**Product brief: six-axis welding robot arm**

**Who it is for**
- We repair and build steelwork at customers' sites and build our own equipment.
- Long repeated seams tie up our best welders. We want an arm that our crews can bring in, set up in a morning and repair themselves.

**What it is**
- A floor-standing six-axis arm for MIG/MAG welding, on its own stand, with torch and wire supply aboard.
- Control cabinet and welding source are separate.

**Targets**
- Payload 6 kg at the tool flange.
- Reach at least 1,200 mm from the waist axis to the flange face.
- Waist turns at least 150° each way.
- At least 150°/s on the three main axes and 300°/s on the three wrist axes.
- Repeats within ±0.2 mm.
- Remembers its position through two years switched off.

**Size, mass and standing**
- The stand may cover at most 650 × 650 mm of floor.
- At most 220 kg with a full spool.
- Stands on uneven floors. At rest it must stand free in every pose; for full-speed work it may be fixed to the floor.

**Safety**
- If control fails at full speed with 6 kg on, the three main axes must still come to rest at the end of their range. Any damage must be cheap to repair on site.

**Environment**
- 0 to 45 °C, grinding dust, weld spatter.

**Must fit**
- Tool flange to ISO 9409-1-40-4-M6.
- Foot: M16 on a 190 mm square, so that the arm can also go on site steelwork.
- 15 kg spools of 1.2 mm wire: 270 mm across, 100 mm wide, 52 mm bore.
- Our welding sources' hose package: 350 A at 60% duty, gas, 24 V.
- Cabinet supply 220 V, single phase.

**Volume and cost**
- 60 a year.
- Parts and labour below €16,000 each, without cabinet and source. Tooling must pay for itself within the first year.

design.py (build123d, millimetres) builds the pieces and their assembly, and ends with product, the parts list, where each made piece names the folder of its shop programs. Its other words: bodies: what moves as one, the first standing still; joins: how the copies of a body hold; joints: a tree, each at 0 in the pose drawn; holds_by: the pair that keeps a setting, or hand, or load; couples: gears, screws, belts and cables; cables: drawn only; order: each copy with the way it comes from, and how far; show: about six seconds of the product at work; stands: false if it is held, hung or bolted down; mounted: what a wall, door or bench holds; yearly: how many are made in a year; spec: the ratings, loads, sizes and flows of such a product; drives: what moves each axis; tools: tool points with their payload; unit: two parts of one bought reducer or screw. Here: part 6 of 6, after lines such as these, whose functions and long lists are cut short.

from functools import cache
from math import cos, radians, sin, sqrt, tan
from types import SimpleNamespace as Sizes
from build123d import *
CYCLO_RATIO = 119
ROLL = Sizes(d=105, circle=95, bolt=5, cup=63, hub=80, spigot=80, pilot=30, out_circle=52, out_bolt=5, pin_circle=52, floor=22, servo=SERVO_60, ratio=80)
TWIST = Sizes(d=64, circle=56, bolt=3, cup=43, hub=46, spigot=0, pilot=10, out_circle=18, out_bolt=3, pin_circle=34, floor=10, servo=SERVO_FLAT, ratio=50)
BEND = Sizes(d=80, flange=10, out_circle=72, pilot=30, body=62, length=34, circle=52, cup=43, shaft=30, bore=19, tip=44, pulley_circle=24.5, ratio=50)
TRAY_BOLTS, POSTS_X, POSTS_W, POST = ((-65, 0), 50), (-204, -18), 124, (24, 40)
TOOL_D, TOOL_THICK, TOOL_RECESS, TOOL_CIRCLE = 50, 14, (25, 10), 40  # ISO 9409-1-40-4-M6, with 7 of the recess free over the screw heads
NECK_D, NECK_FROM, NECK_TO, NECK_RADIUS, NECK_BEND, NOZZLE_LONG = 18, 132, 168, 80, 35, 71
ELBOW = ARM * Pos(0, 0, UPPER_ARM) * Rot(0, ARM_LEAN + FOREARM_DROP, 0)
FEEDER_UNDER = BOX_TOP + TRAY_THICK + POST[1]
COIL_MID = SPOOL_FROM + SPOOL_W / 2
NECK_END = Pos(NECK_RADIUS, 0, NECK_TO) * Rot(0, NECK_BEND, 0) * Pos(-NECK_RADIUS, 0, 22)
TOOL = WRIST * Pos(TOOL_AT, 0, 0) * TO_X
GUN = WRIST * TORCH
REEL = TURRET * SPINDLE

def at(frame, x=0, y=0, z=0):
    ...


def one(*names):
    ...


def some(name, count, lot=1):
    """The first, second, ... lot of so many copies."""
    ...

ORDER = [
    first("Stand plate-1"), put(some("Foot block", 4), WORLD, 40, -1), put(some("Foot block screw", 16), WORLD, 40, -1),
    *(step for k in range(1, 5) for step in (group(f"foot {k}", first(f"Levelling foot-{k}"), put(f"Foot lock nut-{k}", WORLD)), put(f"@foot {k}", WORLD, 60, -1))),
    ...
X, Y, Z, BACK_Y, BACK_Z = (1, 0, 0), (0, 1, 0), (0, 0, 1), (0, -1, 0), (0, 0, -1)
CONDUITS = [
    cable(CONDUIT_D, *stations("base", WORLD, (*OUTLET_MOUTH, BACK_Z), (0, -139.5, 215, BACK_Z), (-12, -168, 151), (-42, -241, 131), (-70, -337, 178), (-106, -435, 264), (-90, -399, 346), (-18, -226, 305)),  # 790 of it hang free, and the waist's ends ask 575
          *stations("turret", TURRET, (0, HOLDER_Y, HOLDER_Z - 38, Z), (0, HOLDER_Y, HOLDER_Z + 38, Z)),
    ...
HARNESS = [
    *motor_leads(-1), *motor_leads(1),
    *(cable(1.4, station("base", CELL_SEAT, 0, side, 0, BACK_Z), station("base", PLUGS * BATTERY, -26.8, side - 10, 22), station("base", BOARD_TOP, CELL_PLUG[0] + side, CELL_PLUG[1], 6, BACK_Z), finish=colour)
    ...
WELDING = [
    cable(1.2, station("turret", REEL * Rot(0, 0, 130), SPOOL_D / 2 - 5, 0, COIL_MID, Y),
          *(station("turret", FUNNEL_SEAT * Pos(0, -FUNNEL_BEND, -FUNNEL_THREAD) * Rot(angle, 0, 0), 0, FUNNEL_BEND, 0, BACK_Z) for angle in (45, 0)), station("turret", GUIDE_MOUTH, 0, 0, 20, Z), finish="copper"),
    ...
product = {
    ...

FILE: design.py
    "couples": [
        {"follows": "waist rotor", "drive": "waist", "ratio": -CYCLO_RATIO, "between": ["Large eccentric-1", "Large cycloid disc-1"], "unit": True},
        {"follows": "shoulder rotor", "drive": "shoulder", "ratio": -CYCLO_RATIO, "between": ["Large eccentric-2", "Large cycloid disc-3"], "unit": True},
        {"follows": "elbow rotor", "drive": "elbow", "ratio": CYCLO_RATIO, "between": one("Small eccentric", "Small cycloid disc"), "unit": True},
        {"follows": "roll rotor", "drive": "roll", "ratio": -ROLL.ratio, "between": one("Roll wave generator", "Roll flexspline"), "unit": True},
        {"follows": "bend input", "drive": "bend", "ratio": -BEND.ratio, "between": one("Bend wave generator", "Bend flexspline"), "unit": True},
        {"follows": "bend rotor", "drive": "bend input", "between": one("Motor pulley", "Reducer pulley"), "belt": "Timing belt-1"},
        {"follows": "twist rotor", "drive": "twist", "ratio": -TWIST.ratio, "between": one("Twist wave generator", "Twist flexspline"), "unit": True},
    ],
    # Torques are the motor's times the ratio and the gear's efficiency (about 0.7), or the reducer's rating where that is less.
    # At the top speeds the motors run over their rated 3000 rpm, at 3500 to 5000, as such servos may in a move.
    "drives": [
        {"joint": "waist", "by": ["Main motor stator-1", "Main motor rotor-1"], "rated": 412, "peak": 1029, "speed": 175, "brake": True},
        {"joint": "shoulder", "by": ["Main motor stator-2", "Main motor rotor-2"], "rated": 412, "peak": 1029, "speed": 175, "brake": True},
        {"joint": "elbow", "by": one("Elbow motor stator", "Elbow motor rotor"), "rated": 200, "peak": 500, "speed": 185, "brake": True},
        {"joint": "roll", "by": one("Roll motor stator", "Roll motor rotor"), "rated": 35, "peak": 90, "speed": 330, "brake": True},
        {"joint": "bend", "by": one("Bend motor stator", "Bend motor rotor"), "rated": 16, "peak": 34, "speed": 360, "brake": True},
        {"joint": "twist", "by": one("Twist motor stator", "Twist motor rotor"), "rated": 11, "peak": 23, "speed": 600, "brake": True},
    ],
    "tools": [{"on": "Tool flange-1", "at": at(TOOL, z=TOOL_THICK), "payload_kg": 6}],
    # Supply rails, all from the cabinet, which holds the breaker, the fuses and a two-channel stop relay that cuts the drives and the brake rail:
    #   motor phases, 220 V, from six servo drives, by the motor socket: waist and shoulder 8 A (24 peak) on its 25 A pins and 1.5 mm2, in leads of 10.5;
    #     elbow 4.1 A (12) on 1 mm2, roll 1.5 A (4.5), bend and twist 1.1 A (3.3) on 0.3 mm2, all on its 13 A pins and in the trunk of 13
    #   brakes, 24 V, from each drive's brake output, in the same leads, with one return: waist and shoulder 0.8 A, elbow 0.42 A, roll 0.36 A, bend and twist 0.3 A;
    #     a hand box on the brake release socket opens them one by one while the cabinet is off
    #   earth, from the motor socket to the waist mount's earth screw, by the trunk to the upper arm's, and in each motor's lead to its link; the earth bolt takes the site's bonding strap
    #   encoders, 5 V, 0.15 A each, from each drive's encoder input, by the encoder socket, in shielded pairs: supply, data and memory, so 24 cores in the trunk of 12
    #   encoder memory, 3.6 V, 0.4 mA, from the lithium cell (21000 hours switched off) through the battery board's fuse and diode to the encoder socket's pins
    #   crash sensor, 24 V, to the cabinet's stop input, by the signal socket, the lead at the feeder's front and the torch cable
    # Welding current (350 A at 60% duty, on 70 mm2 in free air), gas, and 24 V for the feeder's motor (5 A) and gas valve (0.3 A) stay out of the arm's conduit:
    #   the welding source's own hose package, left out like the cabinet's cables, plugs into the feeder's three sockets, and the torch cable takes them on.
    #   The current returns from the work to the source; guide block, insulators and shank sleeve keep it off the arm.
    # The harness is made up and tested on the bench in four looms, which plug together: the connector plate's, the arm's from pedestal to junction box, the shoulder motor's tails, and the junction box's.
    #   Each in-line plug passes every hole on its lead's way.
    # In the conduits the leads are drawn only where they enter and leave, without lugs, as is the wire in its liner
    "cables": CONDUITS + HARNESS + WELDING,
    "order": ORDER,
    "show": [
        {"move": {"waist": 50, "shoulder": -12, "elbow": -22, "roll": 35, "bend": -25, "twist": -60}, "seconds": 1.3},
        {"move": {"waist": 14, "shoulder": 16, "elbow": -12, "roll": 0, "bend": -4, "twist": 20}, "seconds": 1.1},
        {"move": {"waist": -14, "shoulder": 16, "elbow": -12, "roll": 0, "bend": -4, "twist": -20, "spool": 200}, "seconds": 1.8, "steady": True},
        {"move": {"waist": -118, "shoulder": 30, "elbow": -50, "roll": -40, "bend": 10, "twist": 70}, "seconds": 1.5},
        {"move": {"waist": 0, "shoulder": 0, "elbow": 0, "roll": 0, "bend": 0, "twist": 0}, "seconds": 1.3},
    ],
    # Standing free it holds every pose (355 N m against 481), but full acceleration (750 N m) needs an M10 floor anchor down each foot's hollow stem.
    # Until they are set, a key switch in the cabinet keeps the drives at a creep.
    # The anchors, and the fence that it works behind, belong to the site
    "stands": False,
    "mounted": some("Levelling foot", 4),
    "spec": {"grams": 204000,
             "volts": 220, "celsius": [0, 45], "mates": [["Tool flange-1", "PCD 40"], ["Pedestal-1", "holes 190"]],
             "loads": [{"on": "Spool spindle-1", "newtons": 200, "way": BACK_Z, "at": at(REEL, z=COIL_MID)},
                       {"on": "Feeder case-1", "newtons": 150, "way": BACK_Z, "at": at(ELBOW, sum(POSTS_X) / 2, 0, FEEDER_UNDER + 8)}],
             "flows": [{"of": "shielding gas", "bar": 0.1, "in": at(GUN, z=-38), "out": at(GUN * NECK_END, 5.5, 0, NOZZLE_LONG + 15)}]},
}
